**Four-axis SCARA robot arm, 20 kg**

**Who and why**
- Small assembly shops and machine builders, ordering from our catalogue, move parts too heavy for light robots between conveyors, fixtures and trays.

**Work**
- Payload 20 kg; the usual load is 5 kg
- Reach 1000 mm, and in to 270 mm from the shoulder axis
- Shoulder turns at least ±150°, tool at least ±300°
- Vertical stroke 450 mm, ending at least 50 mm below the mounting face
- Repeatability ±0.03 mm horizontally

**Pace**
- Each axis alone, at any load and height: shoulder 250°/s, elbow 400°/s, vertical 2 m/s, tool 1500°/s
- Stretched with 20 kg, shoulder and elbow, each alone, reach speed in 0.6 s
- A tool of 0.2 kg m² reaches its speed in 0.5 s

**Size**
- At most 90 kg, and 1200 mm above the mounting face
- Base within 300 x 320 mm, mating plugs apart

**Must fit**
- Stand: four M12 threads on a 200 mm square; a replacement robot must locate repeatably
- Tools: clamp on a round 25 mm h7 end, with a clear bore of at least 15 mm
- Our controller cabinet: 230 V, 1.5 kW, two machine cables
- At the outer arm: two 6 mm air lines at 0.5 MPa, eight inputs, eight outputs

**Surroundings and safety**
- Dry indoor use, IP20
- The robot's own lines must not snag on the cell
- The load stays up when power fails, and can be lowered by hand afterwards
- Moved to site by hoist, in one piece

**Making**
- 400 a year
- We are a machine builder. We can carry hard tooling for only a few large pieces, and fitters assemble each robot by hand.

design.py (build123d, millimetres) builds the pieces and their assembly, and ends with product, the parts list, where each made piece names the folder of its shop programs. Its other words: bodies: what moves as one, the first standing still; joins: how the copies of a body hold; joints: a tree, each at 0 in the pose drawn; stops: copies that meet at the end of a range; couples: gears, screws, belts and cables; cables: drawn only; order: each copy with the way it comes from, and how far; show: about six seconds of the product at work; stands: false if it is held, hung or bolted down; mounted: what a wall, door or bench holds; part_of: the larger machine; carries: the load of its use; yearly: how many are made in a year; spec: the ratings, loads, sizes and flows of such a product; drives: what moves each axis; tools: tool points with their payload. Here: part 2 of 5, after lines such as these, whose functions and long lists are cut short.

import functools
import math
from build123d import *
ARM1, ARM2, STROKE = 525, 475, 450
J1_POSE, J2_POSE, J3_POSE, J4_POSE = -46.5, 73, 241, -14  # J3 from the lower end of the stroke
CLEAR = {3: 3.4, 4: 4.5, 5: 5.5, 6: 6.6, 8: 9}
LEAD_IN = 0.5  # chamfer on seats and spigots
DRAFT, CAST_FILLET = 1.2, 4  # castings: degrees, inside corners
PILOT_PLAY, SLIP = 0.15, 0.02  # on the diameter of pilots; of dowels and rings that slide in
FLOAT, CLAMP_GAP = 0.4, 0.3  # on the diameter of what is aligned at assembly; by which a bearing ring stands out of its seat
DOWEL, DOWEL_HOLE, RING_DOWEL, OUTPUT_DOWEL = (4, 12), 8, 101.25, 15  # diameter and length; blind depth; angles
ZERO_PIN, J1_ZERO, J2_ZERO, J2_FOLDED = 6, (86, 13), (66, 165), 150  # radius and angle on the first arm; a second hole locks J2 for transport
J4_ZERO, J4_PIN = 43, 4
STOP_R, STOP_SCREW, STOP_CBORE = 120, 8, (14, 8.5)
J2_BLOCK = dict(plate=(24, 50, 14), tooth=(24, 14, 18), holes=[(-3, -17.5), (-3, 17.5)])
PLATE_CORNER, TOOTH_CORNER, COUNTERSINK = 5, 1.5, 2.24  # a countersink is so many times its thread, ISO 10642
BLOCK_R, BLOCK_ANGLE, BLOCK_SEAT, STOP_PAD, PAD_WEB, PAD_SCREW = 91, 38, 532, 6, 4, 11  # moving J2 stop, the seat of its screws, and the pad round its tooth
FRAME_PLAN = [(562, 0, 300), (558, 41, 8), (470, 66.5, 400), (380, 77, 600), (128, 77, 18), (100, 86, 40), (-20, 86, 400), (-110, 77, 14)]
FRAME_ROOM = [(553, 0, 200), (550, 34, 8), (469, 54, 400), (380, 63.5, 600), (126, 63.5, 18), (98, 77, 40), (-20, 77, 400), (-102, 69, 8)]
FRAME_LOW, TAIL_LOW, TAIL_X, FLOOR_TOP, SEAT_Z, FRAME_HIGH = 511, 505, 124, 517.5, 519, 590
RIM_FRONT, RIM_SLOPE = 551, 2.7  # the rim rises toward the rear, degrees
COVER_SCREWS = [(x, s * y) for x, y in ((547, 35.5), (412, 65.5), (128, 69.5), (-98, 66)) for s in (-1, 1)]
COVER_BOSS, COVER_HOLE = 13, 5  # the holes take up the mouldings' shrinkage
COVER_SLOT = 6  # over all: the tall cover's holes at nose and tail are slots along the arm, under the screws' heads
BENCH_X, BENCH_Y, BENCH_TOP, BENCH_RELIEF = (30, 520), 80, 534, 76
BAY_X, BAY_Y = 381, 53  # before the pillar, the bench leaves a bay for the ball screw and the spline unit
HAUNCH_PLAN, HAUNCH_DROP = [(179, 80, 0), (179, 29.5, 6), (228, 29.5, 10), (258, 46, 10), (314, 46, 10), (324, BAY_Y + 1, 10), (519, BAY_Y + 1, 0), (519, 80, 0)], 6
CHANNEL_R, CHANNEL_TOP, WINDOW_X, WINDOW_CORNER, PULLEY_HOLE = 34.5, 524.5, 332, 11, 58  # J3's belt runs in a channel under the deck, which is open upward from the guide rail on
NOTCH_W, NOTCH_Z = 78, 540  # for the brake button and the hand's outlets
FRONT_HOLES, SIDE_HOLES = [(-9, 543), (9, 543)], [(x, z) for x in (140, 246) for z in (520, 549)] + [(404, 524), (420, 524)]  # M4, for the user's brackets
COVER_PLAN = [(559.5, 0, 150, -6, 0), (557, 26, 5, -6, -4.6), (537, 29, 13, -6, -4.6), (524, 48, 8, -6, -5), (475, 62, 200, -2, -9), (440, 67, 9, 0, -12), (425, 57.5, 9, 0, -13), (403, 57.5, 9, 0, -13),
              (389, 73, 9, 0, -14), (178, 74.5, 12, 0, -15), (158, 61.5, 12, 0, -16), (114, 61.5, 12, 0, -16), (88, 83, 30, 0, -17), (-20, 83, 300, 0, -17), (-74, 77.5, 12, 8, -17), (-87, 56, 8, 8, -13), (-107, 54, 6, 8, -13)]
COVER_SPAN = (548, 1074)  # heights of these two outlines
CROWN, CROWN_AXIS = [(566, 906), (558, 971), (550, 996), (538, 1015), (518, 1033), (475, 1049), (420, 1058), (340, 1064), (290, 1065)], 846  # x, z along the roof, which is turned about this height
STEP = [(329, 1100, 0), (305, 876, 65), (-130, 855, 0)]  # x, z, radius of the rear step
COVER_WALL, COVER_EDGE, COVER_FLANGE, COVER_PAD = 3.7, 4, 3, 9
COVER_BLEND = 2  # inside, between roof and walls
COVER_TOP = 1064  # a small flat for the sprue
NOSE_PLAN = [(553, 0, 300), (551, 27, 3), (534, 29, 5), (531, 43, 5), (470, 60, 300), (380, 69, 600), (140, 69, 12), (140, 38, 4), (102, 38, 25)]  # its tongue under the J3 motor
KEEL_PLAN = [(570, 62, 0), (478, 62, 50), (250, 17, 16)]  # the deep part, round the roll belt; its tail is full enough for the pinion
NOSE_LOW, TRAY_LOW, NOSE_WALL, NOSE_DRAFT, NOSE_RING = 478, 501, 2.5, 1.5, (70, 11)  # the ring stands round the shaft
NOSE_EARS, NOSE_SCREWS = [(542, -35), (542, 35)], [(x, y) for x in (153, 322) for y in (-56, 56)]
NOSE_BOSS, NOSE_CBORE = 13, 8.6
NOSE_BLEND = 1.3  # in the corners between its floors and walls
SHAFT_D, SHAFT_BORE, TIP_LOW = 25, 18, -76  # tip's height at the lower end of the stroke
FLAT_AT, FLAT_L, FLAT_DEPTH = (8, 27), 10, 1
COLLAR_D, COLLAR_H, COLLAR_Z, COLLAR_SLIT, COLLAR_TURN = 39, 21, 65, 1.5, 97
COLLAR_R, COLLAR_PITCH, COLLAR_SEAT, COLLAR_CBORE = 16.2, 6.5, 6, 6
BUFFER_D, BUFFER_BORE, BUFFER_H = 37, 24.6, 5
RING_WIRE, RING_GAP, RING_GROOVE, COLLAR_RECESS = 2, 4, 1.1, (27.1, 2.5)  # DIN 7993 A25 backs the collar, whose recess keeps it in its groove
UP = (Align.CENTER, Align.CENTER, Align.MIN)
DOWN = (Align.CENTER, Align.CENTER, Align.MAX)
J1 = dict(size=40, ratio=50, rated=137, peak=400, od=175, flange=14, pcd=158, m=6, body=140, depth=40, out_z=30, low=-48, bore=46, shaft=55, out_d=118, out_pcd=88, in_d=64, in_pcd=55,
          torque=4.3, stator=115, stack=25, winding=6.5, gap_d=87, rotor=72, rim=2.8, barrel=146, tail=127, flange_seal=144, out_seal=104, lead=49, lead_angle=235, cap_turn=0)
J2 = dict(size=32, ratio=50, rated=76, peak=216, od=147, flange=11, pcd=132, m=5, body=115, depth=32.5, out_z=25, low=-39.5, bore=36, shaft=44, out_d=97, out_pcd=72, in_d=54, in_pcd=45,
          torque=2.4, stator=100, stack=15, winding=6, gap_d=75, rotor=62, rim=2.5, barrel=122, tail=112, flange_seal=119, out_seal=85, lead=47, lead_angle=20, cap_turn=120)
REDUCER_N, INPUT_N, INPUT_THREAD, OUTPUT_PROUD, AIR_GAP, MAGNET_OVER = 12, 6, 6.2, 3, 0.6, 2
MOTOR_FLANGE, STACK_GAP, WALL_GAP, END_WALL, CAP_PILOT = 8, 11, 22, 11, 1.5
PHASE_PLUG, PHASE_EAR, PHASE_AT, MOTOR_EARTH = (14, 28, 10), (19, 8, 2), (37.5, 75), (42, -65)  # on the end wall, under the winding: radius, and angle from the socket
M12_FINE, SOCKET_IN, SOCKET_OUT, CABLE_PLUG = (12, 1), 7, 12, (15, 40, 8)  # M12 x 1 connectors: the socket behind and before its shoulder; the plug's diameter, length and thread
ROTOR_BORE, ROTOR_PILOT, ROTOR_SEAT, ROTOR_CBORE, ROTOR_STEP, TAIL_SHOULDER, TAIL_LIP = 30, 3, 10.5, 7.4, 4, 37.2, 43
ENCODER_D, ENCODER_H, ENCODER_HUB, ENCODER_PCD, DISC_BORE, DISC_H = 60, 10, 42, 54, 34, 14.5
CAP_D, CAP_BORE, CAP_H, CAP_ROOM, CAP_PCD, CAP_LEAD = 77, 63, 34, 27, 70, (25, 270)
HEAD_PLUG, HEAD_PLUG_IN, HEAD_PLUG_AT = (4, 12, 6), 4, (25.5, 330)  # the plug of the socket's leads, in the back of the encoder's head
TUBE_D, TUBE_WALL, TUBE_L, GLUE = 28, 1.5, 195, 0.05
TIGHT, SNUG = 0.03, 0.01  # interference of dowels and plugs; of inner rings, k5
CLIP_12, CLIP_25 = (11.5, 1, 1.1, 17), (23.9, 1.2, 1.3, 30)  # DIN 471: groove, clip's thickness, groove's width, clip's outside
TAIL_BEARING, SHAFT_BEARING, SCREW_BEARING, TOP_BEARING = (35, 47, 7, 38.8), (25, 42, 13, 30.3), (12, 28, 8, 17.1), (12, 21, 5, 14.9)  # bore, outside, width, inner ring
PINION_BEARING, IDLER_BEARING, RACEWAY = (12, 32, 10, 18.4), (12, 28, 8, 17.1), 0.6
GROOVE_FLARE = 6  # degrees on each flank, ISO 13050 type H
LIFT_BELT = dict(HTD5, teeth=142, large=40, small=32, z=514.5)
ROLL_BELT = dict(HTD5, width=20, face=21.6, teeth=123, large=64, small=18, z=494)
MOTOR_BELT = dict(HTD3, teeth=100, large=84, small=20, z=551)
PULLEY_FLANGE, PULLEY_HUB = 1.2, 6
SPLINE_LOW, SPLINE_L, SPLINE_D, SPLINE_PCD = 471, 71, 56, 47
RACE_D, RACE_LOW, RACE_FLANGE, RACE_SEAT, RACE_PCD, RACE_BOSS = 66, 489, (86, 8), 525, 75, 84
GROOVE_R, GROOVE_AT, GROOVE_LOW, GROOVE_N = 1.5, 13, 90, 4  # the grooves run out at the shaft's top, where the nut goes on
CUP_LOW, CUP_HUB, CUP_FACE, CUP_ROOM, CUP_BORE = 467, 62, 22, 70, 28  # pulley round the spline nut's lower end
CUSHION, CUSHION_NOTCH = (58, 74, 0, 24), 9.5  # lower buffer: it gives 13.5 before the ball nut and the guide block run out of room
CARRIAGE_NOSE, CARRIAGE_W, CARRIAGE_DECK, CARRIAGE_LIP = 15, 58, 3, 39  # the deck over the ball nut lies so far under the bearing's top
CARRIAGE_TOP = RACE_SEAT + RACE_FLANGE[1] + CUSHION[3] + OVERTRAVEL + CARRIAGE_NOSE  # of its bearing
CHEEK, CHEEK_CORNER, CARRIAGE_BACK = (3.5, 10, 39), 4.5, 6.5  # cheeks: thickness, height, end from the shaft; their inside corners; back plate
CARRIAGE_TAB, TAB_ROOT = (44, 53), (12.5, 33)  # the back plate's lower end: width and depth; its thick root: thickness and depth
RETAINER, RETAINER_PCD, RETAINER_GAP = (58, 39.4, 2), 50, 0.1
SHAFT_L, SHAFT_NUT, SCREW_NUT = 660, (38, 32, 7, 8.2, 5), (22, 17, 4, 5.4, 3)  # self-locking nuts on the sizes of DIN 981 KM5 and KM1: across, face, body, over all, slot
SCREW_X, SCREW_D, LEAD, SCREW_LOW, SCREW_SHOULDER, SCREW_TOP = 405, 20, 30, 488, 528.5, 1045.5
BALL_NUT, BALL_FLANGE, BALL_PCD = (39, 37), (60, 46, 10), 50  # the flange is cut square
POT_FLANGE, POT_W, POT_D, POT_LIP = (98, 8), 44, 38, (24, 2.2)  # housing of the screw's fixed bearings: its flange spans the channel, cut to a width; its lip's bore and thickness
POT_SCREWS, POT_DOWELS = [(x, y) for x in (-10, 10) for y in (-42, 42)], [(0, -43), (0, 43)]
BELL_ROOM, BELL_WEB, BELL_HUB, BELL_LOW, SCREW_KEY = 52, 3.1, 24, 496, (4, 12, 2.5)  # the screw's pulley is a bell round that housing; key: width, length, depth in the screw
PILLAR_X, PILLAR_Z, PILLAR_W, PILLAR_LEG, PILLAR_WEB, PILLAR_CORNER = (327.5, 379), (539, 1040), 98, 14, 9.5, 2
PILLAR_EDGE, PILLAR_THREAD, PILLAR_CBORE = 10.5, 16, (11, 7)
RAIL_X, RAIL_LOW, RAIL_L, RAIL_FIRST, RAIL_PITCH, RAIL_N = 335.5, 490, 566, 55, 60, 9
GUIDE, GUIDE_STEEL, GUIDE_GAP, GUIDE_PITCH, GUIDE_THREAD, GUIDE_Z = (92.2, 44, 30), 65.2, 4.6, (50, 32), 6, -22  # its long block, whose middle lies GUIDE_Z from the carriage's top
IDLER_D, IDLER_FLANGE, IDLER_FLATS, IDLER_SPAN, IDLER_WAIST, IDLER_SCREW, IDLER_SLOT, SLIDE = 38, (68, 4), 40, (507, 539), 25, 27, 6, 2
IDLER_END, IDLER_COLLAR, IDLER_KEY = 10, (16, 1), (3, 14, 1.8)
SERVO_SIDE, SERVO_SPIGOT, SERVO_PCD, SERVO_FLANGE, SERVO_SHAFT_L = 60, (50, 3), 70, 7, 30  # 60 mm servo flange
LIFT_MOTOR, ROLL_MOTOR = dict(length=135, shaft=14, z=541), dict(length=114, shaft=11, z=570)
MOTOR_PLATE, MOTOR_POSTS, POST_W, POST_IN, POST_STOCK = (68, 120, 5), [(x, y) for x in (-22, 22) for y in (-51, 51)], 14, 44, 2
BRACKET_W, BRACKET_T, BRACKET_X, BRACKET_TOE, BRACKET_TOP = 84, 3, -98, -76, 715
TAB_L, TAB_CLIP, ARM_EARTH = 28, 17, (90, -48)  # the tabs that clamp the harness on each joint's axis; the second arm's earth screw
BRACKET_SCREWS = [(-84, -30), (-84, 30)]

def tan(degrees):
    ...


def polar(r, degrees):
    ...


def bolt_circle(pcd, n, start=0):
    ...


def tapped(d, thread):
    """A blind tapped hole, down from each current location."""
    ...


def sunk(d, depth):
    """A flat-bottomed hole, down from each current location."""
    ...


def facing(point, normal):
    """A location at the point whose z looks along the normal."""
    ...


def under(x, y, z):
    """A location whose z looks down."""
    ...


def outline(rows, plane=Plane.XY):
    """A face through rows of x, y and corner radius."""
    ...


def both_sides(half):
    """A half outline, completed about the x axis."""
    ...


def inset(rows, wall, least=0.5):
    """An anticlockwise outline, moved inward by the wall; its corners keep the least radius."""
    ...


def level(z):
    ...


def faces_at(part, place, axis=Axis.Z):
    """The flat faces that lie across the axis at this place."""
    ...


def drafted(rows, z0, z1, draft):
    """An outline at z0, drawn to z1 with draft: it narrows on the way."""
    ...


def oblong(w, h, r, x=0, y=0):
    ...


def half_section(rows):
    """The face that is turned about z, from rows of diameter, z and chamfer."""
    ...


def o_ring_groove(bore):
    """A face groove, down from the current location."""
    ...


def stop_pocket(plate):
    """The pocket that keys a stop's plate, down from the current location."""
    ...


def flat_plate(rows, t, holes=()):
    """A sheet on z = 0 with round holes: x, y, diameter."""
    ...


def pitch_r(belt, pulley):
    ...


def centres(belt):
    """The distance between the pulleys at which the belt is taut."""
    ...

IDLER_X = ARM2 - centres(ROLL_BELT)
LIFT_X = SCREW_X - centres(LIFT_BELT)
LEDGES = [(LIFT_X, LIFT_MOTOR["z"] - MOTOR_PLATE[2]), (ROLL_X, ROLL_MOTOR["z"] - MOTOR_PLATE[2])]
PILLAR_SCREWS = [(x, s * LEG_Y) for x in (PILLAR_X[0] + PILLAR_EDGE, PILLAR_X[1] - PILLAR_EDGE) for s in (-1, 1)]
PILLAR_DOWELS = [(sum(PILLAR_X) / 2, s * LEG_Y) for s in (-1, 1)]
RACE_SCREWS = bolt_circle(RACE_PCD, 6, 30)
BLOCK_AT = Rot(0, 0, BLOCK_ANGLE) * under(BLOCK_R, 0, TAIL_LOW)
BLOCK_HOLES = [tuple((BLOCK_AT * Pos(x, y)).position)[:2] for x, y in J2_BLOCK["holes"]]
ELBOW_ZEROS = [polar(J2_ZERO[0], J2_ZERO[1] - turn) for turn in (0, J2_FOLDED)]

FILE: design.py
TONGUE = both_sides([(TAIL_X + 10, NOSE_PLAN[-1][1] + 1, 0), (NOSE_PLAN[-1][0] - 1, NOSE_PLAN[-1][1] + 1, NOSE_PLAN[-1][2] + 1)])  # the seat of the nose cover runs on into the tail
# Machined pads: outline, foot and top
SEATS = [(oblong(BRACKET_TOE - BRACKET_X, BRACKET_W, 8, (BRACKET_TOE + BRACKET_X) / 2), FLOOR_TOP, SEAT_Z),
         *[(oblong(POT_W - 6, 16, 5, SCREW_X, math.copysign(CHANNEL_R + 8, y)), RACE_SEAT - 2, RACE_SEAT) for _, y in POT_DOWELS],
         *[(oblong(PILLAR_X[1] - PILLAR_X[0] + 2, 16, 5, x, y + math.copysign(1, y)), BENCH_TOP, PILLAR_Z[0]) for x, y in PILLAR_DOWELS],
         (oblong(20, 20, 6, *ARM_EARTH), BENCH_TOP, PILLAR_Z[0])]


def channel_outline(z):
    """Round both pulleys of J3's belt."""
    with BuildSketch() as sketch:
        with Locations(((LIFT_X + SCREW_X) / 2, 0)):
            SlotCenterToCenter(SCREW_X - LIFT_X, 2 * CHANNEL_R)
    return level(z) * sketch.face()


def window_outline(z):
    """The stretch of the channel that is open upward."""
    with BuildSketch() as sketch:
        add(channel_outline(0))
        with Locations((WINDOW_X, 0)):
            Rectangle(ARM2, ARM2, align=(Align.MIN, Align.CENTER), mode=Mode.INTERSECT)
        fillet(sketch.vertices().group_by(Axis.X)[0], WINDOW_CORNER)
    return level(z) * sketch.face()


def slide_slot(x, width, z):
    """The opening for what slides to tension a belt."""
    with BuildSketch() as sketch:
        with Locations((x, 0)):
            SlotCenterToCenter(2 * SLIDE, width)
    return level(z) * sketch.face()


def frame_side(x):
    """Half the frame's width."""
    (x1, y1, _), (x0, y0, _) = next(pair for pair in zip(FRAME_PLAN, FRAME_PLAN[1:]) if pair[1][0] <= x)
    return y0 + (y1 - y0) * (x - x0) / (x1 - x0)


def rim_z(x):
    return RIM_FRONT + (FRAME_PLAN[0][0] - x) * tan(RIM_SLOPE)


RIM = Plane(origin=(0, 0, rim_z(0)), x_dir=(1, 0, -tan(RIM_SLOPE)), z_dir=(tan(RIM_SLOPE), 0, 1))


def bench(draft):
    back, front = BENCH_X
    with BuildPart() as deck:
        add(drafted(both_sides([(BAY_X, BAY_Y, 4), (front, BAY_Y, 0), (front, BENCH_Y, 0), (back, BENCH_Y, 0)]), FLOOR_TOP, BENCH_TOP, draft))
        with Locations((0, 0, FLOOR_TOP)):
            Cone(BENCH_RELIEF, BENCH_RELIEF + (BENCH_TOP - FLOOR_TOP) * tan(draft), BENCH_TOP - FLOOR_TOP, align=UP, mode=Mode.SUBTRACT)
    return deck.part


def frame_blank(stock=0):
    """The frame before its holes; with stock, as it is cast."""
    plan, draft = both_sides(FRAME_PLAN), 1.5 * DRAFT
    with BuildPart() as room:
        add(drafted(both_sides(FRAME_ROOM), FRAME_HIGH, FLOOR_TOP, draft * 0.85))
        fillet(room.faces().sort_by(Axis.Z)[0].edges(), CAST_FILLET / 2)
        for x, y in COVER_SCREWS:
            with Locations((x, y, FLOOR_TOP)):
                Cone(COVER_BOSS / 2 + 1.6, COVER_BOSS / 2 - 0.4, FRAME_HIGH - FLOOR_TOP, align=UP, mode=Mode.SUBTRACT)
        for x, top in LEDGES:
            for dx, y in MOTOR_POSTS:
                add(drafted(oblong(POST_W + 2, 32, 6, x + dx, math.copysign(POST_IN + 15, y)), FLOOR_TOP, top + POST_STOCK, draft), mode=Mode.SUBTRACT)
        haunch = split(drafted(HAUNCH_PLAN, BENCH_TOP, rim_z(HAUNCH_PLAN[0][0]), draft), RIM.offset(-HAUNCH_DROP), Keep.BOTTOM, Mode.PRIVATE)
        add([haunch, mirror(haunch, Plane.XZ, mode=Mode.PRIVATE), bench(draft)], mode=Mode.SUBTRACT)
        for rows, foot, top in SEATS:
            add(drafted(rows, foot, top + stock, 3 * draft), mode=Mode.SUBTRACT)
        with Locations((0, 0, FLOOR_TOP)):
            Cone(J2["od"] / 2 - 2, J2["od"] / 2 - 2 - (SEAT_Z + stock - FLOOR_TOP) * tan(3 * draft), SEAT_Z + stock - FLOOR_TOP, align=UP, mode=Mode.SUBTRACT)
        add(drafted(oblong(BENCH_X[1] - BAY_X + 4, 2 * BENCH_Y, 0, (BENCH_X[1] + BAY_X) / 2), FLOOR_TOP, RACE_SEAT - 2, draft), mode=Mode.SUBTRACT)  # the bay's floor
        with Locations((ARM2, 0, RACE_SEAT - 2)):
            Cone(RACE_BOSS / 2 - 0.5, RACE_BOSS / 2 - 1, 2 + stock, align=UP, mode=Mode.SUBTRACT)
    with BuildPart() as frame:
        add(drafted(inset(plan, -stock * tan(DRAFT)), TAIL_LOW - stock, FRAME_HIGH, DRAFT))
        split(bisect_by=RIM.offset(stock), keep=Keep.BOTTOM)
        add(room.part, mode=Mode.SUBTRACT)
        extrude(outline([(-NOTCH_W / 2, FRAME_HIGH + 5, 0), (2 - NOTCH_W / 2, NOTCH_Z, 6), (NOTCH_W / 2 - 2, NOTCH_Z, 6), (NOTCH_W / 2, FRAME_HIGH + 5, 0)], Plane.YZ.offset(BRACKET_X)), 20, dir=(-1, 0, 0), mode=Mode.SUBTRACT)
    return frame.part


def make_second_arm():
    with BuildPart() as frame:
        add(frame_blank())
        with Locations((TAIL_X, 0, FRAME_LOW)):
            Box(2 * ARM2, 200, 10, align=(Align.MIN, Align.CENTER, Align.MAX), mode=Mode.SUBTRACT)
        extrude(outline(TONGUE, level(TAIL_LOW)), FRAME_LOW - TAIL_LOW, mode=Mode.SUBTRACT)
        # elbow reducer, stop block, harness bracket and earth lug
        with Locations((0, 0, SEAT_Z)):
            sunk(J2["body"] + PILOT_PLAY, SEAT_Z - TAIL_LOW)
            with PolarLocations(J2["pcd"] / 2, REDUCER_N):
                sunk(5, SEAT_Z - TAIL_LOW)
            with Locations(*ELBOW_ZEROS):
                sunk(ZERO_PIN, SEAT_Z - TAIL_LOW)
        with Locations(BLOCK_AT):
            stop_pocket(J2_BLOCK["plate"])
        with Locations(*[(x, y, BLOCK_SEAT) for x, y in BLOCK_HOLES]):
            sunk(CLEAR[STOP_SCREW], BLOCK_SEAT - TAIL_LOW)
            Cylinder(STOP_CBORE[0] / 2, STOP_CBORE[1], align=UP, mode=Mode.SUBTRACT)
        with Locations(*[under(x, y, TAIL_LOW) for x, y in BRACKET_SCREWS]):
            sunk(CLEAR[4], SEAT_Z - TAIL_LOW)
            sunk(8, 5)
        with Locations((*ARM_EARTH, PILLAR_Z[0])):
            tapped(4, 8)
        # motor ledges
        for x, top in LEDGES:
            for dx, y in MOTOR_POSTS:
                with Locations((x + dx, y, top)):
                    Box(POST_W + 4, 20, 2 * POST_STOCK, align=UP, mode=Mode.SUBTRACT)
                    tapped(5, 12)
        # channel of J3's belt; the motor's pulley and the intermediate shaft's housing slide in its roof
        extrude(channel_outline(FRAME_LOW), CHANNEL_TOP - FRAME_LOW, dir=(0, 0, 1), mode=Mode.SUBTRACT)
        for opening in (window_outline(CHANNEL_TOP), slide_slot(LIFT_X, PULLEY_HOLE, CHANNEL_TOP), slide_slot(IDLER_X, IDLER_D + FLOAT, CHANNEL_TOP)):
            extrude(opening, BENCH_TOP - CHANNEL_TOP, dir=(0, 0, 1), mode=Mode.SUBTRACT)
        with Locations(*[(IDLER_X + s * IDLER_SCREW, 0, BENCH_TOP) for s in (-1, 1)]):
            sunk(5, BENCH_TOP - CHANNEL_TOP)
        # ball screw, pillar and spline nut
        with Locations((SCREW_X, 0, RACE_SEAT)):
            with Locations(*POT_SCREWS):
                sunk(5, RACE_SEAT - FRAME_LOW)
            with Locations(*POT_DOWELS):
                sunk(DOWEL[0] - TIGHT, DOWEL_HOLE)
        with Locations(*[under(x, y, FRAME_LOW) for x, y in PILLAR_SCREWS]):
            sunk(CLEAR[6], PILLAR_Z[0] - FRAME_LOW)
            sunk(*PILLAR_CBORE)
        with Locations(*[(x, y, PILLAR_Z[0]) for x, y in PILLAR_DOWELS]):
            sunk(DOWEL[0] - TIGHT, DOWEL_HOLE)
        with Locations((ARM2, 0, RACE_SEAT)):
            sunk(RACE_D + FLOAT, RACE_SEAT - FRAME_LOW)
            with Locations(*RACE_SCREWS):
                sunk(5, RACE_SEAT - FRAME_LOW)
        with Locations(under(ARM2 + J4_ZERO, 0, FRAME_LOW)):
            sunk(J4_PIN, DOWEL_HOLE)
        # covers, and the user's brackets
        with Locations(*[(x, y, rim_z(x) + 1) for x, y in COVER_SCREWS]):
            tapped(4, 11)
        with Locations(*[under(x, y, FRAME_LOW) for x, y in NOSE_EARS + NOSE_SCREWS]):
            tapped(4, 9)
        with Locations(*[facing((FRAME_PLAN[0][0], y, z), (1, 0, 0)) for y, z in FRONT_HOLES]):
            sunk(4, 18)
        with Locations(*[facing((x, s * frame_side(x), z), (0, s, 0)) for x, z in SIDE_HOLES for s in (-1, 1)]):
            tapped(4, 9)
    return frame.part


# Covers of the second arm

def cover_seat(x):
    """Height of the level pad under a cover screw."""
    return rim_z(x) + COVER_FLANGE + 0.5


@functools.cache
def cover_body(wall):
    """The fluted tower and its rear step; with a wall, the room inside."""
    plan = [(x, y, r if y else r - 4 * wall, dx, dy) for x, y, r, dx, dy in COVER_PLAN]  # inside, the front's arc is shorter, and leaves its corners room for the blend
    low = both_sides(plan)
    high = both_sides([(x + dx, y + dy, r) for x, y, r, dx, dy in plan])
    back = STEP[-1][0]
    crown = Edge.make_spline([(x, 0, z) for x, z in CROWN])
    points = [crown.position_at(k / 16) - Vector(crown.tangent_at(k / 16).Z, 0, -crown.tangent_at(k / 16).X) * wall for k in range(17)]
    (x0, z0, _), (x1, z1, r), (x2, z2, _) = STEP
    with BuildPart() as dome:
        with BuildLine() as side:
            Spline(points)
            Polyline(points[-1], (points[-1].X, 0, CROWN_AXIS), (points[0].X, 0, CROWN_AXIS), points[0])
        revolve(Face(side.wire()), Axis((0, 0, CROWN_AXIS), (1, 0, 0)))
        with Locations((back, 0, COVER_SPAN[0] - 10)):
            Box(CROWN[0][0] - back + 10, 200, CROWN[0][1] + 50 - COVER_SPAN[0], align=(Align.MIN, Align.CENTER, Align.MIN))
    with BuildPart() as body:
        loft([outline(inset(rows, wall, 1.5 * COVER_BLEND), level(z)) for rows, z in zip((low, high), COVER_SPAN)], ruled=True)
        add(dome.part, mode=Mode.INTERSECT)
        extrude(outline(inset([(x0, z0, 0), (x2, z0, 0), (x2, z2, 0), (x1, z1, r)], -wall), Plane.XZ), 120, both=True, mode=Mode.SUBTRACT)
        roof = [f for f in body.faces() if f.geom_type != GeomType.BSPLINE and f.center().Z > z2]
        fillet(list(dict.fromkeys(e for f in roof for e in f.edges())), COVER_BLEND if wall else COVER_EDGE)
    return body.part


def cover_outside():
    """Tower, flange and screw pads as one solid."""
    with BuildPart() as flange:
        add(drafted(inset(both_sides(FRAME_PLAN), 0.6), COVER_SPAN[0] - 4, FRAME_HIGH + 5, DRAFT / 2))
        split(bisect_by=RIM.offset(COVER_FLANGE), keep=Keep.BOTTOM)
        for x, y in COVER_SCREWS:
            with Locations((x, y, cover_seat(x))):
                Cone(COVER_PAD / 2 + 0.2, COVER_PAD / 2, COVER_FLANGE, align=DOWN)
    with BuildPart() as solid:
        add([cover_body(0), flange.part])
        split(bisect_by=level(COVER_TOP), keep=Keep.BOTTOM)
    return solid.part


def cover_holes(depth):
    """Down from the screws' pads: round in the middle, slots at both ends."""
    ends = COVER_SCREWS[:2] + COVER_SCREWS[-2:]
    with BuildPart() as holes:
        for x, y in COVER_SCREWS:
            with BuildSketch(level(cover_seat(x))):
                with Locations((x, y)):
                    SlotOverall(COVER_SLOT, COVER_HOLE) if (x, y) in ends else Circle(COVER_HOLE / 2)
            extrude(amount=-depth)
    return holes.part


def make_tall_cover():
    with BuildPart() as cover:
        add(cover_outside())
        add(cover_body(COVER_WALL), mode=Mode.SUBTRACT)
        split(bisect_by=RIM)
        add(cover_holes(2 * COVER_FLANGE), mode=Mode.SUBTRACT)
    return cover.part


def nose_body(wall):
    """The tray under the frame and its keel; with a wall, the room inside."""
    top = FRAME_LOW + bool(wall)
    with BuildPart() as keel:
        add(drafted(inset(both_sides(KEEL_PLAN), wall), top, NOSE_LOW + wall, NOSE_DRAFT))
        with Locations((ARM2, 0, TRAY_LOW + wall)):
            Box(2 * ARM2, 200, 20, align=UP)
    with BuildPart() as body:
        add(drafted(inset(both_sides(NOSE_PLAN), wall, 2 * NOSE_BLEND), top, NOSE_LOW - 1, NOSE_DRAFT))
        add(keel.part, mode=Mode.INTERSECT)
        r, high = NOSE_RING[0] / 2 - wall, NOSE_RING[1] + wall
        with Locations((ARM2, 0, NOSE_LOW + wall)):
            Cone(r - high * tan(NOSE_DRAFT), r, high, align=DOWN)
        # the shell's hollow corners: inside, along the rims of both floors; underneath, at the roots of ring and keel
        floor, tray = [faces_at(body, z + wall)[0] for z in (NOSE_LOW, TRAY_LOW)]
        root = outline(inset(both_sides(KEEL_PLAN), wall), level(TRAY_LOW + wall)).outer_wire()
        on_keel = [e for e in tray.edges() if root.distance_to(e @ 0.5) < 0.5]
        fillet([*floor.outer_wire().edges(), *[e for e in tray.edges() if e not in on_keel]] if wall else [*floor.inner_wires()[0].edges(), *on_keel], NOSE_BLEND)
    return body.part


def nose_outside():
    with BuildPart() as nose:
        add(nose_body(0))
        for x, y in NOSE_EARS:
            add(drafted(oblong(20, 14, 5, x - 2, y - math.copysign(2, y)), FRAME_LOW, FRAME_LOW - NOSE_WALL, 2 * NOSE_DRAFT))
        with Locations(*[(x, y, TRAY_LOW) for x, y in NOSE_SCREWS]):
            Cone(NOSE_CBORE / 2 + 0.2, NOSE_CBORE / 2, FRAME_LOW - NOSE_WALL - TRAY_LOW, align=UP, mode=Mode.SUBTRACT)
    return nose.part


def nose_room():
    with BuildPart() as room:
        add(nose_body(NOSE_WALL))
        with Locations(*[(x, y, TRAY_LOW) for x, y in NOSE_SCREWS]):
            Cone(NOSE_BOSS / 2 + 0.3, NOSE_BOSS / 2, FRAME_LOW - TRAY_LOW, align=UP, mode=Mode.SUBTRACT)
    return room.part


def make_nose_cover():
    with BuildPart() as nose:
        add(nose_outside())
        add(nose_room(), mode=Mode.SUBTRACT)
        with Locations(*[(x, y, FRAME_LOW) for x, y in NOSE_EARS + NOSE_SCREWS]):
            sunk(COVER_HOLE, NOSE_WALL)
    return nose.part


# Stop collar and buffers

COLLAR_PROFILE = [(COLLAR_D, 0, LEAD_IN), (COLLAR_D, COLLAR_H, LEAD_IN), (SHAFT_D + SLIP, COLLAR_H, LEAD_IN), (SHAFT_D + SLIP, COLLAR_RECESS[1]), COLLAR_RECESS, (COLLAR_RECESS[0], 0, LEAD_IN)]
RING_Z = COLLAR_Z + COLLAR_RECESS[1] - RING_WIRE / 2  # from the shaft's tip
COLLAR_SCREWS = [facing((COLLAR_R, -COLLAR_SEAT, COLLAR_H / 2 + k * COLLAR_PITCH), (0, -1, 0)) for k in (-1, 0, 1)]


def make_stop_collar():
    with BuildPart() as collar:
        revolve(half_section(COLLAR_PROFILE), Axis.Z)
        Box(COLLAR_D, COLLAR_SLIT, COLLAR_H, align=(Align.MIN, Align.CENTER, Align.MIN), mode=Mode.SUBTRACT)
        with Locations(*COLLAR_SCREWS):
            Cylinder(COLLAR_CBORE / 2, COLLAR_D, align=UP, mode=Mode.SUBTRACT)
            sunk(CLEAR[3], COLLAR_SEAT)
            sunk(3, COLLAR_D)
    return collar.part


def make_collar_ring():
    gap = math.degrees(2 * math.asin(RING_GAP / SHAFT_D))
    with BuildPart() as wire:
        Torus(SHAFT_D / 2, RING_WIRE / 2, major_angle=360 - gap, rotation=(0, 0, gap / 2))
    return wire.part


def make_lower_buffer():
    with BuildPart() as buffer:
        add(ring(*CUSHION))
        with Locations(*RACE_SCREWS):
            Hole(CUSHION_NOTCH / 2)
    return buffer.part


def make_buffer():
    with BuildPart() as ring:
        Cylinder(BUFFER_D / 2, BUFFER_H, align=UP)
        Hole(BUFFER_BORE / 2)  # stretched over the shaft
    return ring.part


# Shoulder and elbow drives

def stack_top(j):
    return j["low"] - STACK_GAP


def wall_top(j):
    """Inner face of the motor housing's end wall."""
    return stack_top(j) - j["stack"] - WALL_GAP


def wall_low(j):
    return wall_top(j) - END_WALL


def housing_outside(j):
    waist = -j["depth"] - 6
    return [(CAP_BORE - GLUE, wall_low(j) - CAP_PILOT, LEAD_IN), (CAP_BORE - GLUE, wall_low(j)), (j["tail"], wall_low(j), 2), (j["tail"], waist - (j["barrel"] - j["tail"]) / 2), (j["barrel"], waist),
            (j["barrel"], -MOTOR_FLANGE), (j["od"], -MOTOR_FLANGE, LEAD_IN), (j["od"], 0, LEAD_IN)]


def housing_inside(j):
    shoulder, room, seat = stack_top(j) - j["stack"], j["stator"] - 2 * j["rim"] + 2, wall_top(j) - TAIL_BEARING[2] - 0.5
    return [(j["body"] + GLUE, 0, LEAD_IN), (j["body"] + GLUE, -j["depth"] - 1), (j["stator"] + GLUE, -j["depth"] - 1, 2 * LEAD_IN), (j["stator"] + GLUE, shoulder), (room, shoulder), (room, wall_top(j)),
            (TAIL_BEARING[1] + SLIP, wall_top(j), LEAD_IN), (TAIL_BEARING[1] + SLIP, seat), (TAIL_LIP, seat), (TAIL_LIP, wall_low(j) - CAP_PILOT)]


CAP_SCREWS, ENCODER_SCREWS = bolt_circle(CAP_PCD, 3, 90), bolt_circle(ENCODER_PCD, 2, 0)


def phase_seat(j):
    return Rot(0, 0, j["lead_angle"] + PHASE_AT[1]) * Pos(PHASE_AT[0], 0, wall_top(j))


def earth_seat(j):
    """Its lug's barrel looks toward the socket."""
    return Rot(0, 0, j["lead_angle"] + MOTOR_EARTH[1]) * Pos(MOTOR_EARTH[0], 0, wall_top(j)) * Rot(0, 0, 100)


def wall_screws(j):
    """Thread and place of the screws on the inside of the end wall."""
    return [(3, phase_seat(j) * Pos(0, PHASE_EAR[0], 0)), (4, earth_seat(j))]


def motor_housing(j):
    with BuildPart() as housing:
        revolve(half_section(housing_outside(j) + housing_inside(j)), Axis.Z)
        o_ring_groove(j["flange_seal"])
        with PolarLocations(j["pcd"] / 2, REDUCER_N):
            sunk(CLEAR[j["m"]], MOTOR_FLANGE)
        with Locations(*[under(x, y, wall_low(j)) for x, y in CAP_SCREWS], *[under(x, y, wall_low(j) - CAP_PILOT) for x, y in ENCODER_SCREWS]):
            tapped(3, 7)
        with Locations(under(*polar(j["lead"], j["lead_angle"]), wall_low(j))):
            sunk(M12_FINE[0], SOCKET_IN + 2)
            sunk(M12_FINE[0] - M12_FINE[1], END_WALL + 1)
        for d, at in wall_screws(j):
            with Locations(at):
                sunk(d, END_WALL)
    return housing.part


def make_j1_motor_housing():
    return motor_housing(J1)


def make_j2_motor_housing():
    return motor_housing(J2)

def hub_end(j):
    return stack_top(j) - j["stack"] - MAGNET_OVER


def rotor_outside(j, stock=0):
    """With stock, the bearing's journal is left large for grinding."""
    seat, end, journal = stack_top(j) + MAGNET_OVER, wall_top(j) - TAIL_BEARING[2] + CLAMP_GAP, TAIL_BEARING[0] + SNUG + stock
    return [(DISC_BORE - SLIP, wall_low(j) - CAP_PILOT - DISC_H, LEAD_IN), (DISC_BORE - SLIP, end), (journal, end, CLAMP_GAP), (journal, wall_top(j)),
            (TAIL_SHOULDER, wall_top(j)), (TAIL_SHOULDER, hub_end(j)), (j["rotor"] - GLUE, hub_end(j), LEAD_IN), (j["rotor"] - GLUE, seat),
            (j["rotor"] + ROTOR_STEP, seat), (j["rotor"] + ROTOR_STEP, j["low"] + ROTOR_PILOT, LEAD_IN)]


def rotor_inside(j):
    return [(j["in_d"] + GLUE, j["low"] + ROTOR_PILOT, LEAD_IN), (j["in_d"] + GLUE, j["low"]), (ROTOR_BORE, j["low"]), (ROTOR_BORE, rotor_outside(j)[0][1])]


def rotor_shaft(j):
    with BuildPart() as shaft:
        revolve(half_section(rotor_outside(j) + rotor_inside(j)), Axis.Z)
        with Locations(*[under(x, y, hub_end(j)) for x, y in bolt_circle(j["in_pcd"], INPUT_N)]):
            sunk(CLEAR[4], j["low"] - hub_end(j))
            sunk(ROTOR_CBORE, j["low"] - ROTOR_SEAT - hub_end(j))
    return shaft.part


def make_j1_rotor_shaft():
    return rotor_shaft(J1)


def make_j2_rotor_shaft():
    return rotor_shaft(J2)


CAP_OUTSIDE = [(CAP_D, -CAP_H, 2 * LEAD_IN), (CAP_D, 0, LEAD_IN)]
CAP_INSIDE = [(CAP_BORE, 0, LEAD_IN), (CAP_BORE, -CAP_ROOM), (TUBE_D + GLUE, -CAP_ROOM, LEAD_IN), (TUBE_D + GLUE, -CAP_H)]
CAP_LEAD_AT = polar(*CAP_LEAD)


def make_encoder_cap():
    with BuildPart() as cap:
        revolve(half_section(CAP_OUTSIDE + CAP_INSIDE), Axis.Z)
        with Locations(*CAP_SCREWS):
            sunk(CLEAR[3], CAP_H)
        with Locations(CAP_LEAD_AT):
            sunk(M12_FINE[0], CAP_H)
    return cap.part


def ring(bore, outside, z0, z1):
    with BuildPart() as part:
        revolve(half_section([(bore, z0), (outside, z0), (outside, z1), (bore, z1)]), Axis.Z)
    return part.part


def make_cable_tube():
    return ring(TUBE_D - 2 * TUBE_WALL, TUBE_D, -TUBE_L, 0)


def reducer_housing(j):
    """Circular spline and outer ring of the crossed roller bearing."""
    top, run = j["out_z"] - OUTPUT_PROUD, 0.9
    with BuildPart() as case:
        revolve(half_section([(j["shaft"] + run, -j["depth"]), (j["body"], -j["depth"], 0.8), (j["body"], 0), (j["od"], 0), (j["od"], j["flange"]), (j["body"], j["flange"]), (j["body"], top, 0.8),
                              (j["out_d"] + run, top), (j["out_d"] + run, 2), (j["shaft"] + run, 2)]), Axis.Z)
        with Locations(*[(x, y, j["flange"]) for x, y in bolt_circle(j["pcd"], REDUCER_N)]):
            sunk(CLEAR[j["m"]], j["flange"])
    return case.part


def reducer_output(j, dowel):
    with BuildPart() as disc:
        revolve(half_section([(j["shaft"] + 0.9, 2.3), (j["out_d"], 2.3), (j["out_d"], j["out_z"], LEAD_IN), (j["shaft"] + 0.9, j["out_z"])]), Axis.Z)
        with Locations(*[(x, y, j["out_z"]) for x, y in bolt_circle(j["out_pcd"], REDUCER_N)]):
            sunk(j["m"], 1.5 * j["m"])
        with Locations((*dowel, j["out_z"])):
            sunk(DOWEL[0] + SLIP, DOWEL_HOLE)
    return disc.part


def reducer_input(j):
    collar = -j["depth"] - 0.4
    with BuildPart() as shaft:
        revolve(half_section([(j["bore"], j["low"]), (j["in_d"], j["low"], LEAD_IN), (j["in_d"], collar), (j["shaft"], collar), (j["shaft"], j["out_z"] + 1, LEAD_IN), (j["bore"], j["out_z"] + 1)]), Axis.Z)
        with Locations(*[under(x, y, j["low"]) for x, y in bolt_circle(j["in_pcd"], INPUT_N)]):
            sunk(4, INPUT_THREAD)
    return shaft.part


def stator(j):
    """Lamination stack with its potted end windings."""
    top, low, coil, inner = stack_top(j), stack_top(j) - j["stack"], j["stator"] - 2 * j["rim"], j["gap_d"] + 2.6
    with BuildPart() as part:
        revolve(half_section([(j["gap_d"], low), (inner, low), (inner, low - j["winding"], 2), (coil, low - j["winding"], 2), (coil, low), (j["stator"], low), (j["stator"], top), (coil, top),
                              (coil, top + j["winding"], 2), (inner, top + j["winding"], 2), (inner, top), (j["gap_d"], top)]), Axis.Z)
    return part.part


def magnet_rotor(j):
    return ring(j["rotor"], j["gap_d"] - 2 * AIR_GAP, hub_end(j), stack_top(j) + MAGNET_OVER)


HEAD_SOCKET = Rot(0, 0, HEAD_PLUG_AT[1]) * under(HEAD_PLUG_AT[0], 0, -ENCODER_H)


def make_encoder():
    """Reading head and its board, in a ring that hangs under z = 0."""
    with BuildPart() as head:
        add(ring(ENCODER_HUB + 1, ENCODER_D, -ENCODER_H, 0))
        with Locations(*ENCODER_SCREWS):
            sunk(CLEAR[3], ENCODER_H)
        with Locations(*[under(x, y, -ENCODER_H) for x, y in ENCODER_SCREWS]):
            sunk(7, ENCODER_H - 4)
        with Locations(HEAD_SOCKET):
            Box(HEAD_PLUG[0] - TIGHT, HEAD_PLUG[1], HEAD_PLUG_IN, align=DOWN, mode=Mode.SUBTRACT)
    return head.part


def make_head_plug():
    with BuildPart() as plug:
        with Locations((0, 0, -HEAD_PLUG_IN)):
            Box(*HEAD_PLUG, align=UP)
    return plug.part


def make_phase_plug():
    """Both halves, mated: the one with the ear is on the socket's leads, the other on the winding's."""
    (width, length, high), (screw_at, ear, thick) = PHASE_PLUG, PHASE_EAR
    with BuildPart() as pair:
        Box(width, length, high, align=UP)
        extrude(outline(oblong(ear, screw_at + ear / 2, 2, 0, (screw_at + ear / 2) / 2)), thick)
        with Locations((0, screw_at, thick)):
            sunk(CLEAR[3], thick)
    return pair.part


DISC_SCREW = facing((ENCODER_HUB / 2, 0, -(ENCODER_H + DISC_H) / 2), (1, 0, 0))


def make_encoder_disc():
    """Its hub stands out of the head, and is clamped by a set screw; its collar bears on the tail bearing's inner ring."""
    with BuildPart() as disc:
        add([ring(DISC_BORE, ENCODER_HUB, -DISC_H, 0), ring(DISC_BORE, TAIL_SHOULDER, 0, END_WALL + CAP_PILOT - TAIL_BEARING[2])])
        with Locations(DISC_SCREW):
            sunk(3, ENCODER_HUB / 4)
    return disc.part


# Belt drives
# Every pulley is overhung. J4's first belt comes off under its motor. With the nose cover off, J4's second belt slips off its pinion; with the spline pulley
# unscrewed too, J3's belt drops out of its channel. Ball screw, bearings, pillar and carriage stay as they are set.
# The idler is slid and locked from below, to tension J4's second belt; the motors' plates then tension the other two.

def belt_point(belt, s, h):
    """The point s along the pitch line, clockwise from the top of the large pulley, and h outside it. The small pulley lies on +x."""
    r1, r2, c = pitch_r(belt, "large"), pitch_r(belt, "small"), centres(belt)
    a = math.asin((r1 - r2) / c)
    run, wrap = c * math.cos(a), r2 * (math.pi - 2 * a)
    s %= belt["teeth"] * belt["pitch"]
    if s < run:
        return (r1 + h) * math.sin(a) + s * math.cos(a), (r1 + h) * math.cos(a) - s * math.sin(a)
    if s < run + wrap:
        t = math.pi / 2 - a - (s - run) / r2
        return c + (r2 + h) * math.cos(t), (r2 + h) * math.sin(t)
    if s < 2 * run + wrap:
        s -= run + wrap
        return c + (r2 + h) * math.sin(a) - s * math.cos(a), -(r2 + h) * math.cos(a) - s * math.sin(a)
    t = a - math.pi / 2 - (s - 2 * run - wrap) / r1
    return (r1 + h) * math.cos(t), (r1 + h) * math.sin(t)


def mesh(belt, turn):
    """For the large pulley at this angle: where the belt's first tooth lies, and the angle of the small pulley."""
    r1, r2, c = pitch_r(belt, "large"), pitch_r(belt, "small"), centres(belt)
    a = math.asin((r1 - r2) / c)
    first = r1 * (math.pi / 2 - a - math.radians(turn))
    return first, math.degrees(math.pi / 2 - a - (first - c * math.cos(a)) / r2) % (360 / belt["small"])


IDLER_TURN = mesh(ROLL_BELT, J4_POSE)[1]
ROLL_TURN, LIFT_TURN = mesh(MOTOR_BELT, IDLER_TURN)[1], mesh(LIFT_BELT, 0)[1]


def timing_belt(belt, turn):
    r1, r2, c = pitch_r(belt, "large") + belt["back"], pitch_r(belt, "small") + belt["back"], centres(belt)
    a, first, low = math.asin((r1 - r2) / c), mesh(belt, turn)[0], -belt["width"] / 2
    tooth = [(-u, depth) for u, depth in belt["tooth"][::-1]] + belt["tooth"]
    inside = [(*belt_point(belt, first + k * belt["pitch"] + u, -belt["land"] - depth), low) for k in range(belt["teeth"]) for u, depth in tooth]
    (x1, y1), (x2, y2) = (r1 * math.sin(a), r1 * math.cos(a)), (c + r2 * math.sin(a), r2 * math.cos(a))
    with BuildPart() as band:
        with BuildLine(level(low)) as back:
            Line((x1, y1), (x2, y2))
            ThreePointArc((x2, y2), (c + r2, 0), (x2, -y2))
            Line((x2, -y2), (x1, -y1))
            ThreePointArc((x1, -y1), (-r1, 0), (x1, y1))
        extrude(Face(back.wire(), [Wire.make_polygon(inside)]), belt["width"], dir=(0, 0, 1))
    return band.part


def tip_d(belt, pulley):
    return round(2 * (pitch_r(belt, pulley) - belt["land"]), 2)


def flange_top(belt):
    return belt["face"] / 2 + PULLEY_FLANGE


def toothed(belt, pulley):
    """Round-bottomed grooves whose flanks flare out to rounded tips."""
    tip, r = tip_d(belt, pulley) / 2, belt["groove"] / 2
    (x, y), (run, rise) = polar(r, 90 + GROOVE_FLARE), polar(belt["depth"], GROOVE_FLARE)
    x += tip - belt["depth"] + r
    with BuildLine() as groove:
        ThreePointArc((x, y), (tip - belt["depth"], 0), (x, -y))
        Polyline((x, -y), (x + run, -y - rise), (x + run, y + rise), (x, y))
    with BuildSketch() as single:
        Circle(tip)
        add(Face(groove.wire()), mode=Mode.SUBTRACT)
        fillet(single.vertices().filter_by(lambda v: math.hypot(v.X, v.Y) > tip - 0.01), belt["tip"])
    *flanks, rim = single.edges().sort_by(SortBy.LENGTH)
    half, step = abs(math.degrees(math.atan2((rim @ 0).Y, (rim @ 0).X))), 360 / belt[pulley]
    land = Edge.make_circle(tip, start_angle=half, end_angle=step - half)
    return Face(Wire([edge.rotate(Axis.Z, k * step) for k in range(belt[pulley]) for edge in [*flanks, land]]))


LIFT_PULLEY = dict(belt=LIFT_BELT, pulley="small", bore=LIFT_MOTOR["shaft"], hub=27, key=(5, 9.3))  # keyway: width, and its floor from the axis
PINION = dict(belt=ROLL_BELT, pulley="small", bore=IDLER_END, hub=0, key=(3, 6.4))
IDLER_PULLEY = dict(belt=MOTOR_BELT, pulley="large", bore=IDLER_END, hub=26, key=(3, 6.4))
ROLL_PULLEY = dict(belt=MOTOR_BELT, pulley="small", bore=ROLL_MOTOR["shaft"], hub=21, key=None)
KEY_TOP = 0.2  # play over a key


def set_screw_hole(belt, pulley, hub):
    """Radius and height of its mouth: on the hub, or else between two teeth."""
    return (hub / 2, flange_top(belt) + PULLEY_HUB / 2) if hub else (tip_d(belt, pulley) / 2, 0)


def timing_pulley(belt, pulley, bore, hub, key):
    """Teeth centred on z = 0, hub above, keyway and set screw toward +x."""
    with BuildPart() as part:
        extrude(level(-belt["face"] / 2) * toothed(belt, pulley), belt["face"], dir=(0, 0, 1))
        if hub:
            with Locations((0, 0, belt["face"] / 2)):
                Cylinder(hub / 2, PULLEY_FLANGE + PULLEY_HUB, align=UP)
        with Locations((0, 0, belt["face"] / 2), under(0, 0, -belt["face"] / 2)):
            Cylinder(tip_d(belt, pulley) / 2 + belt["pitch"] / 2, PULLEY_FLANGE, align=UP)
        Hole(bore / 2)
        if key:
            Box(key[1], key[0], 60, align=(Align.MIN, Align.CENTER, Align.CENTER), mode=Mode.SUBTRACT)
        r, z = set_screw_hole(belt, pulley, hub)
        with Locations(facing((r, 0, z), (1, 0, 0))):
            sunk(4, r)
    return part.part


def set_screw_at(p):
    """The set screw's top face, with its tip on the key or flat."""
    tip = p["key"][1] - KEY_TOP if p["key"] else p["bore"] / 2 - 1
    return facing((tip + 4, 0, set_screw_hole(p["belt"], p["pulley"], p["hub"])[1]), (1, 0, 0))


CUP_WEB, CUP_FLOOR, CUP_TEETH = SPLINE_LOW - CUP_LOW, RACE_LOW - 1 - CUP_LOW, ROLL_BELT["z"] - CUP_FACE / 2 - CUP_LOW
CUP_H, CUP_D = CUP_TEETH + CUP_FACE, tip_d(ROLL_BELT, "large")
CUP_PROFILE = [(CUP_HUB, 0, LEAD_IN), (CUP_HUB, CUP_TEETH), (CUP_D + 1, CUP_TEETH), (CUP_D + 1, CUP_H), (CUP_ROOM, CUP_H, LEAD_IN), (CUP_ROOM, CUP_FLOOR),
               (SPLINE_D + GLUE, CUP_FLOOR, LEAD_IN), (SPLINE_D + GLUE, CUP_WEB), (CUP_BORE, CUP_WEB), (CUP_BORE, 0)]


def make_spline_pulley():
    """Turned from toothed pulley bar."""
    with BuildPart() as pulley:
        extrude(toothed(ROLL_BELT, "large"), CUP_H, dir=(0, 0, 1))
        revolve(half_section(CUP_PROFILE), Axis.Z, mode=Mode.INTERSECT)
        with Locations(*[under(x, y, 0) for x, y in bolt_circle(SPLINE_PCD, 6)]):
            CounterSinkHole(CLEAR[4] / 2, COUNTERSINK * 4 / 2, CUP_WEB, 90)
        with Locations((J4_ZERO, 0, CUP_H)):
            sunk(J4_PIN, CUP_FACE)
    return pulley.part


FIXED_LOW = SCREW_SHOULDER - 2 * SCREW_BEARING[2]  # underside of the screw's fixed bearings
BELL_TEETH, BELL_END, BELL_D = LIFT_BELT["z"] - LIFT_BELT["face"] / 2 - BELL_LOW, FIXED_LOW - BELL_LOW, tip_d(LIFT_BELT, "large")
BELL_H, BELL_BORE, BELL_KEYWAY = BELL_TEETH + LIFT_BELT["face"], SCREW_BEARING[0] + SLIP, SCREW_BEARING[0] / 2 - SCREW_KEY[2] + SCREW_KEY[0] + KEY_TOP
BELL_PROFILE = [(BELL_HUB, 0, LEAD_IN), (BELL_HUB, BELL_TEETH), (BELL_D + 1, BELL_TEETH), (BELL_D + 1, BELL_H), (BELL_ROOM, BELL_H, LEAD_IN), (BELL_ROOM, BELL_TEETH + BELL_WEB), (BELL_BORE, BELL_TEETH + BELL_WEB), (BELL_BORE, 0, LEAD_IN)]
SPACER = (BELL_BORE + 0.1, SCREW_BEARING[3], 0, BELL_END - BELL_TEETH - BELL_WEB)
SPACER_PROFILE = [(d, z, CLAMP_GAP) for d, z in ((SPACER[0], 0), (SPACER[1], 0), (SPACER[1], SPACER[3]), (SPACER[0], SPACER[3]))]


def make_j3_screw_pulley():
    """Turned from toothed pulley bar; the belt pulls in the plane of the bearings."""
    with BuildPart() as pulley:
        extrude(toothed(LIFT_BELT, "large"), BELL_H, dir=(0, 0, 1))
        revolve(half_section(BELL_PROFILE), Axis.Z, mode=Mode.INTERSECT)
        Box(BELL_KEYWAY, SCREW_KEY[0], BELL_H, align=(Align.MIN, Align.CENTER, Align.MIN), mode=Mode.SUBTRACT)
    return pulley.part


def make_pulley_spacer():
    with BuildPart() as spacer:
        revolve(half_section(SPACER_PROFILE), Axis.Z)
    return spacer.part


IDLER_LOW, IDLER_TOP, IDLER_STEP = [z - FRAME_LOW for z in (*IDLER_SPAN, CHANNEL_TOP)]  # from the frame's underside
IDLER_FACE = IDLER_STEP - IDLER_FLANGE[1]
IDLER_OUTSIDE = [(IDLER_D, IDLER_TOP, LEAD_IN), (IDLER_D, IDLER_STEP), (IDLER_FLANGE[0], IDLER_STEP, LEAD_IN), (IDLER_FLANGE[0], IDLER_FACE, LEAD_IN), (IDLER_D, IDLER_FACE), (IDLER_D, IDLER_LOW, LEAD_IN)]
IDLER_SEATS, IDLER_JOURNAL = (IDLER_LOW + PINION_BEARING[2], IDLER_TOP - IDLER_BEARING[2]), IDLER_BEARING[0] + SNUG
IDLER_INSIDE = [(PINION_BEARING[1] + GLUE, IDLER_LOW, LEAD_IN), (PINION_BEARING[1] + GLUE, IDLER_SEATS[0]), (IDLER_WAIST, IDLER_SEATS[0]), (IDLER_WAIST, IDLER_SEATS[1]),
                (IDLER_BEARING[1] + GLUE, IDLER_SEATS[1]), (IDLER_BEARING[1] + GLUE, IDLER_TOP, LEAD_IN)]


def make_idler_housing():
    """Its flange is cut narrow, to lie between the runs of J3's belt."""
    with BuildPart() as housing:
        revolve(half_section(IDLER_OUTSIDE + IDLER_INSIDE), Axis.Z)
        Box(2 * IDLER_FLANGE[0], IDLER_FLATS, 4 * IDLER_TOP, mode=Mode.INTERSECT)
        for x in (-IDLER_SCREW, IDLER_SCREW):
            extrude(slide_slot(x, IDLER_SLOT, IDLER_FACE), IDLER_FLANGE[1], dir=(0, 0, 1), mode=Mode.SUBTRACT)
    return housing.part


PINION_Z, WHEEL_Z = ROLL_BELT["z"] - FRAME_LOW, MOTOR_BELT["z"] - FRAME_LOW
IDLER_ENDS = (PINION_Z - flange_top(ROLL_BELT), WHEEL_Z + flange_top(MOTOR_BELT) + PULLEY_HUB)
IDLER_STEPS = (IDLER_LOW - IDLER_COLLAR[1], WHEEL_Z - flange_top(MOTOR_BELT))
IDLER_PROFILE = [(IDLER_END, IDLER_ENDS[0], LEAD_IN), (IDLER_END, IDLER_STEPS[0]), (IDLER_COLLAR[0], IDLER_STEPS[0]), (IDLER_COLLAR[0], IDLER_LOW), (IDLER_JOURNAL, IDLER_LOW),
                 (IDLER_JOURNAL, IDLER_STEPS[1], 0.3), (IDLER_END, IDLER_STEPS[1]), (IDLER_END, IDLER_ENDS[1], LEAD_IN)]
IDLER_KEYS = (PINION_Z, IDLER_ENDS[1] - IDLER_KEY[1] / 2 - 1)


def make_idler_shaft():
    with BuildPart() as shaft:
        revolve(half_section([(0, IDLER_ENDS[0]), *IDLER_PROFILE, (0, IDLER_ENDS[1])]), Axis.Z)
        add(ring(CLIP_12[0], IDLER_D, IDLER_TOP, IDLER_TOP + CLIP_12[2]), mode=Mode.SUBTRACT)
        with BuildSketch(Plane.YZ.offset(IDLER_END / 2 - IDLER_KEY[2])):
            with Locations(*[(0, z) for z in IDLER_KEYS]):
                SlotOverall(IDLER_KEY[1], IDLER_KEY[0], rotation=90)
        extrude(amount=IDLER_KEY[0], mode=Mode.SUBTRACT)
    return shaft.part


def parallel_key(width, length, _):
    with BuildPart() as key:
        with BuildSketch(Plane.YZ):
            SlotOverall(length, width, rotation=90)
        extrude(amount=width)
    return key.part


SERVO_HOLES = bolt_circle(SERVO_PCD, 4, 45)


def make_motor_plate():
    with BuildPart() as plate:
        add(flat_plate(oblong(*MOTOR_PLATE[:2], 5), MOTOR_PLATE[2], [(0, 0, SERVO_SPIGOT[0] + 0.4)] + [(x, y, 5) for x, y in SERVO_HOLES]))
        with BuildSketch():
            with Locations(*MOTOR_POSTS):
                SlotCenterToCenter(2 * SLIDE, CLEAR[5])
        extrude(amount=MOTOR_PLATE[2], mode=Mode.SUBTRACT)
    return plate.part


POWER_PLUG, ENCODER_PLUG = (14, 30, 20), (14, 20, 14)


def servo_case(motor):
    """Flange on z = 0; stator, brake and encoder above; both sockets on the +y side."""
    side, length, cut = SERVO_SIDE / 2, motor["length"], 12
    octagon = [(a * u, b * v, 0) for a, b, flip in ((1, 1, 0), (-1, 1, 1), (-1, -1, 0), (1, -1, 1)) for u, v in [(side, side - cut - 6), (side - cut - 6, side)][::-1 if flip else 1]]
    with BuildPart() as case:
        extrude(outline(oblong(SERVO_SIDE, SERVO_SIDE, 4)), SERVO_FLANGE)
        extrude(outline(octagon), length - 22)
        Cylinder(side - 3, length, align=UP)
        Cylinder(SERVO_SPIGOT[0] / 2, SERVO_SPIGOT[1], align=DOWN)
        with Locations((-4, side - 4, length - 60)):
            Box(POWER_PLUG[0], POWER_PLUG[1] - 8, POWER_PLUG[2], align=(Align.MAX, Align.MIN, Align.MIN))
        with Locations((1, side - 8, length - 20)):
            Box(*ENCODER_PLUG, align=(Align.MIN, Align.MIN, Align.MIN))
        with Locations(*[(x, y, SERVO_FLANGE) for x, y in SERVO_HOLES]):
            sunk(CLEAR[5], SERVO_FLANGE)
        with Locations((0, 0, length - 30)):
            sunk(motor["shaft"] + 0.2, length)
    return case.part


def servo_shaft(motor, key):
    """With its key, or else a flat."""
    with BuildPart() as shaft:
        revolve(half_section([(0, -SERVO_SHAFT_L), (motor["shaft"], -SERVO_SHAFT_L, LEAD_IN), (motor["shaft"], motor["length"] - 30.2), (0, motor["length"] - 30.2)]), Axis.Z)
        with Locations((0 if key else motor["shaft"] / 2 - 1, 0, -SERVO_SHAFT_L + bool(key) * 2)):
            Box(key[1] - KEY_TOP if key else 2, key[0] if key else motor["shaft"], 24 if key else 26, align=(Align.MIN, Align.CENTER, Align.MIN), mode=Mode.ADD if key else Mode.SUBTRACT)
    return shaft.part


# Ball spline, carriage and ball screw

NUT_SEAT = CARRIAGE_TOP - TIP_LOW  # of the shaft's lock nut, from the tip
BEARING_LOW = NUT_SEAT - SHAFT_BEARING[2]


def make_spline_shaft():
    """Tip on z = 0: 25 h7, with two flats for the tool."""
    with BuildPart() as shaft:
        revolve(half_section([(SHAFT_BORE, 0, LEAD_IN), (SHAFT_D, 0, 2 * LEAD_IN), (SHAFT_D, SHAFT_L, LEAD_IN), (SHAFT_BORE, SHAFT_L, 2 * LEAD_IN)]), Axis.Z)
        with Locations((0, 0, RING_Z)):
            Torus((SHAFT_D - RING_WIRE) / 2 + RING_GROOVE, RING_GROOVE, mode=Mode.SUBTRACT)
        add(ring(CLIP_25[0], 2 * SHAFT_D, BEARING_LOW - CLIP_25[2], BEARING_LOW), mode=Mode.SUBTRACT)
        with Locations(*[(x, y, GROOVE_LOW) for x, y in bolt_circle(2 * GROOVE_AT, GROOVE_N)]):
            Cylinder(GROOVE_R, SHAFT_L - GROOVE_LOW, align=UP, mode=Mode.SUBTRACT)
        with Locations(*[(SHAFT_D / 2 - FLAT_DEPTH, 0, z) for z in FLAT_AT]):
            Box(5, SHAFT_D, FLAT_L, align=(Align.MIN, Align.CENTER, Align.MIN), mode=Mode.SUBTRACT)
    return shaft.part


def make_spline_nut():
    with BuildPart() as nut:
        revolve(half_section([(SHAFT_D + 0.2, 0), (SPLINE_D, 0, LEAD_IN), (SPLINE_D, SPLINE_L, LEAD_IN), (SHAFT_D + 0.2, SPLINE_L)]), Axis.Z)
        with Locations(*[(x, y, 5) for x, y in bolt_circle(2 * GROOVE_AT, GROOVE_N)]):  # the rows of balls
            Cylinder(GROOVE_R - 0.05, SPLINE_L - 10, align=UP)
        with Locations(*[under(x, y, 0) for x, y in bolt_circle(SPLINE_PCD, 6)]):
            sunk(4, 9)
    return nut.part


def make_spline_race():
    """Outer ring of the nut's two-row bearing, its flange on z = 0."""
    with BuildPart() as race:
        revolve(half_section([(SPLINE_D + 0.1, RACE_LOW - RACE_SEAT), (RACE_D, RACE_LOW - RACE_SEAT, LEAD_IN), (RACE_D, 0), (RACE_FLANGE[0], 0), RACE_FLANGE, (SPLINE_D + 0.1, RACE_FLANGE[1])]), Axis.Z)
        with Locations(*[(x, y, RACE_FLANGE[1]) for x, y in RACE_SCREWS]):
            sunk(CLEAR[5], RACE_FLANGE[1])
    return race.part


SPAN, CARRIAGE_TAIL = ARM2 - SCREW_X, RAIL_X + GUIDE[2] - ARM2
BALL_SCREWS, RETAINER_SCREWS = bolt_circle(BALL_PCD, 4, 45), bolt_circle(RETAINER_PCD, 4, 45)
GUIDE_HOLES = [(a * GUIDE_PITCH[0] / 2, b * GUIDE_PITCH[1] / 2) for a in (-1, 1) for b in (-1, 1)]


def carriage_outline():
    """An arm from the guide block, and a round nose as large as the lower buffer."""
    with BuildSketch() as sketch:
        Rectangle(-CARRIAGE_TAIL, CARRIAGE_W, align=(Align.MAX, Align.CENTER))
        Circle(CUSHION[1] / 2)
        fillet(sketch.vertices().filter_by(lambda v: CARRIAGE_TAIL + 1 < v.X < 0), 8.5)
    return sketch.face()


CARRIAGE_FRONT = CARRIAGE_TAIL + CARRIAGE_BACK
CARRIAGE_POCKET = oblong(-CHEEK[2] - CARRIAGE_FRONT, CARRIAGE_W - 2 * CHEEK[0], CHEEK_CORNER, (CARRIAGE_FRONT - CHEEK[2]) / 2)


def make_carriage():
    """The top of its bearing on z = 0, the shaft's axis at the origin. The back plate and two cheeks lead the load's moment into the guide block."""
    (cheek, high, end), (tab_w, tab), (thick, root), front = CHEEK, CARRIAGE_TAB, TAB_ROOT, CARRIAGE_FRONT
    side = [(CARRIAGE_TAIL, -tab), (front, -tab), (front, -root), (CARRIAGE_TAIL + thick, -root), (CARRIAGE_TAIL + thick, -CARRIAGE_NOSE), (SPAN, -CARRIAGE_NOSE), (SPAN, -RETAINER_GAP), (-end, -RETAINER_GAP),
            (-end, high), (CARRIAGE_TAIL, high)]
    with BuildPart() as carriage:
        extrude(level(-tab) * carriage_outline(), tab + high, dir=(0, 0, 1))
        extrude(outline([(x, z, 0) for x, z in side], Plane.XZ), SPAN, both=True, mode=Mode.INTERSECT)
        extrude(outline(oblong(-front, CARRIAGE_W - 2 * cheek, CHEEK_CORNER, front / 2), level(-RETAINER_GAP)), 2 * high, mode=Mode.SUBTRACT)
        extrude(outline(CARRIAGE_POCKET, level(-CARRIAGE_DECK)), CARRIAGE_DECK, mode=Mode.SUBTRACT)
        with Locations(*[(CARRIAGE_TAIL, s * (tab_w + SPAN) / 2, -CARRIAGE_NOSE) for s in (-1, 1)]):
            Box(2 * thick, SPAN, tab, align=DOWN, mode=Mode.SUBTRACT)
        sunk(SHAFT_BEARING[1], SHAFT_BEARING[2])
        sunk(CARRIAGE_LIP, CARRIAGE_NOSE)
        with Locations(*[(x, y, -RETAINER_GAP) for x, y in RETAINER_SCREWS]):
            tapped(3, 8)
        with Locations((-SPAN, 0)):
            sunk(BALL_NUT[0] + FLOAT, CARRIAGE_NOSE)
            with Locations(*BALL_SCREWS):
                sunk(CLEAR[5], CARRIAGE_NOSE)
        with Locations(*[facing((front, y, GUIDE_Z + z), (1, 0, 0)) for z, y in GUIDE_HOLES]):
            sunk(CLEAR[5], CARRIAGE_BACK)
    return carriage.part


def make_bearing_retainer():
    with BuildPart() as retainer:
        add(ring(RETAINER[1], RETAINER[0], 0, RETAINER[2]))
        with Locations(*RETAINER_SCREWS):
            Hole(CLEAR[3] / 2)
    return retainer.part


KEY_SEAT = Pos(SCREW_BEARING[0] / 2 - SCREW_KEY[2], 0, BELL_LOW + 0.5 + SCREW_KEY[1] / 2 - SCREW_SHOULDER)
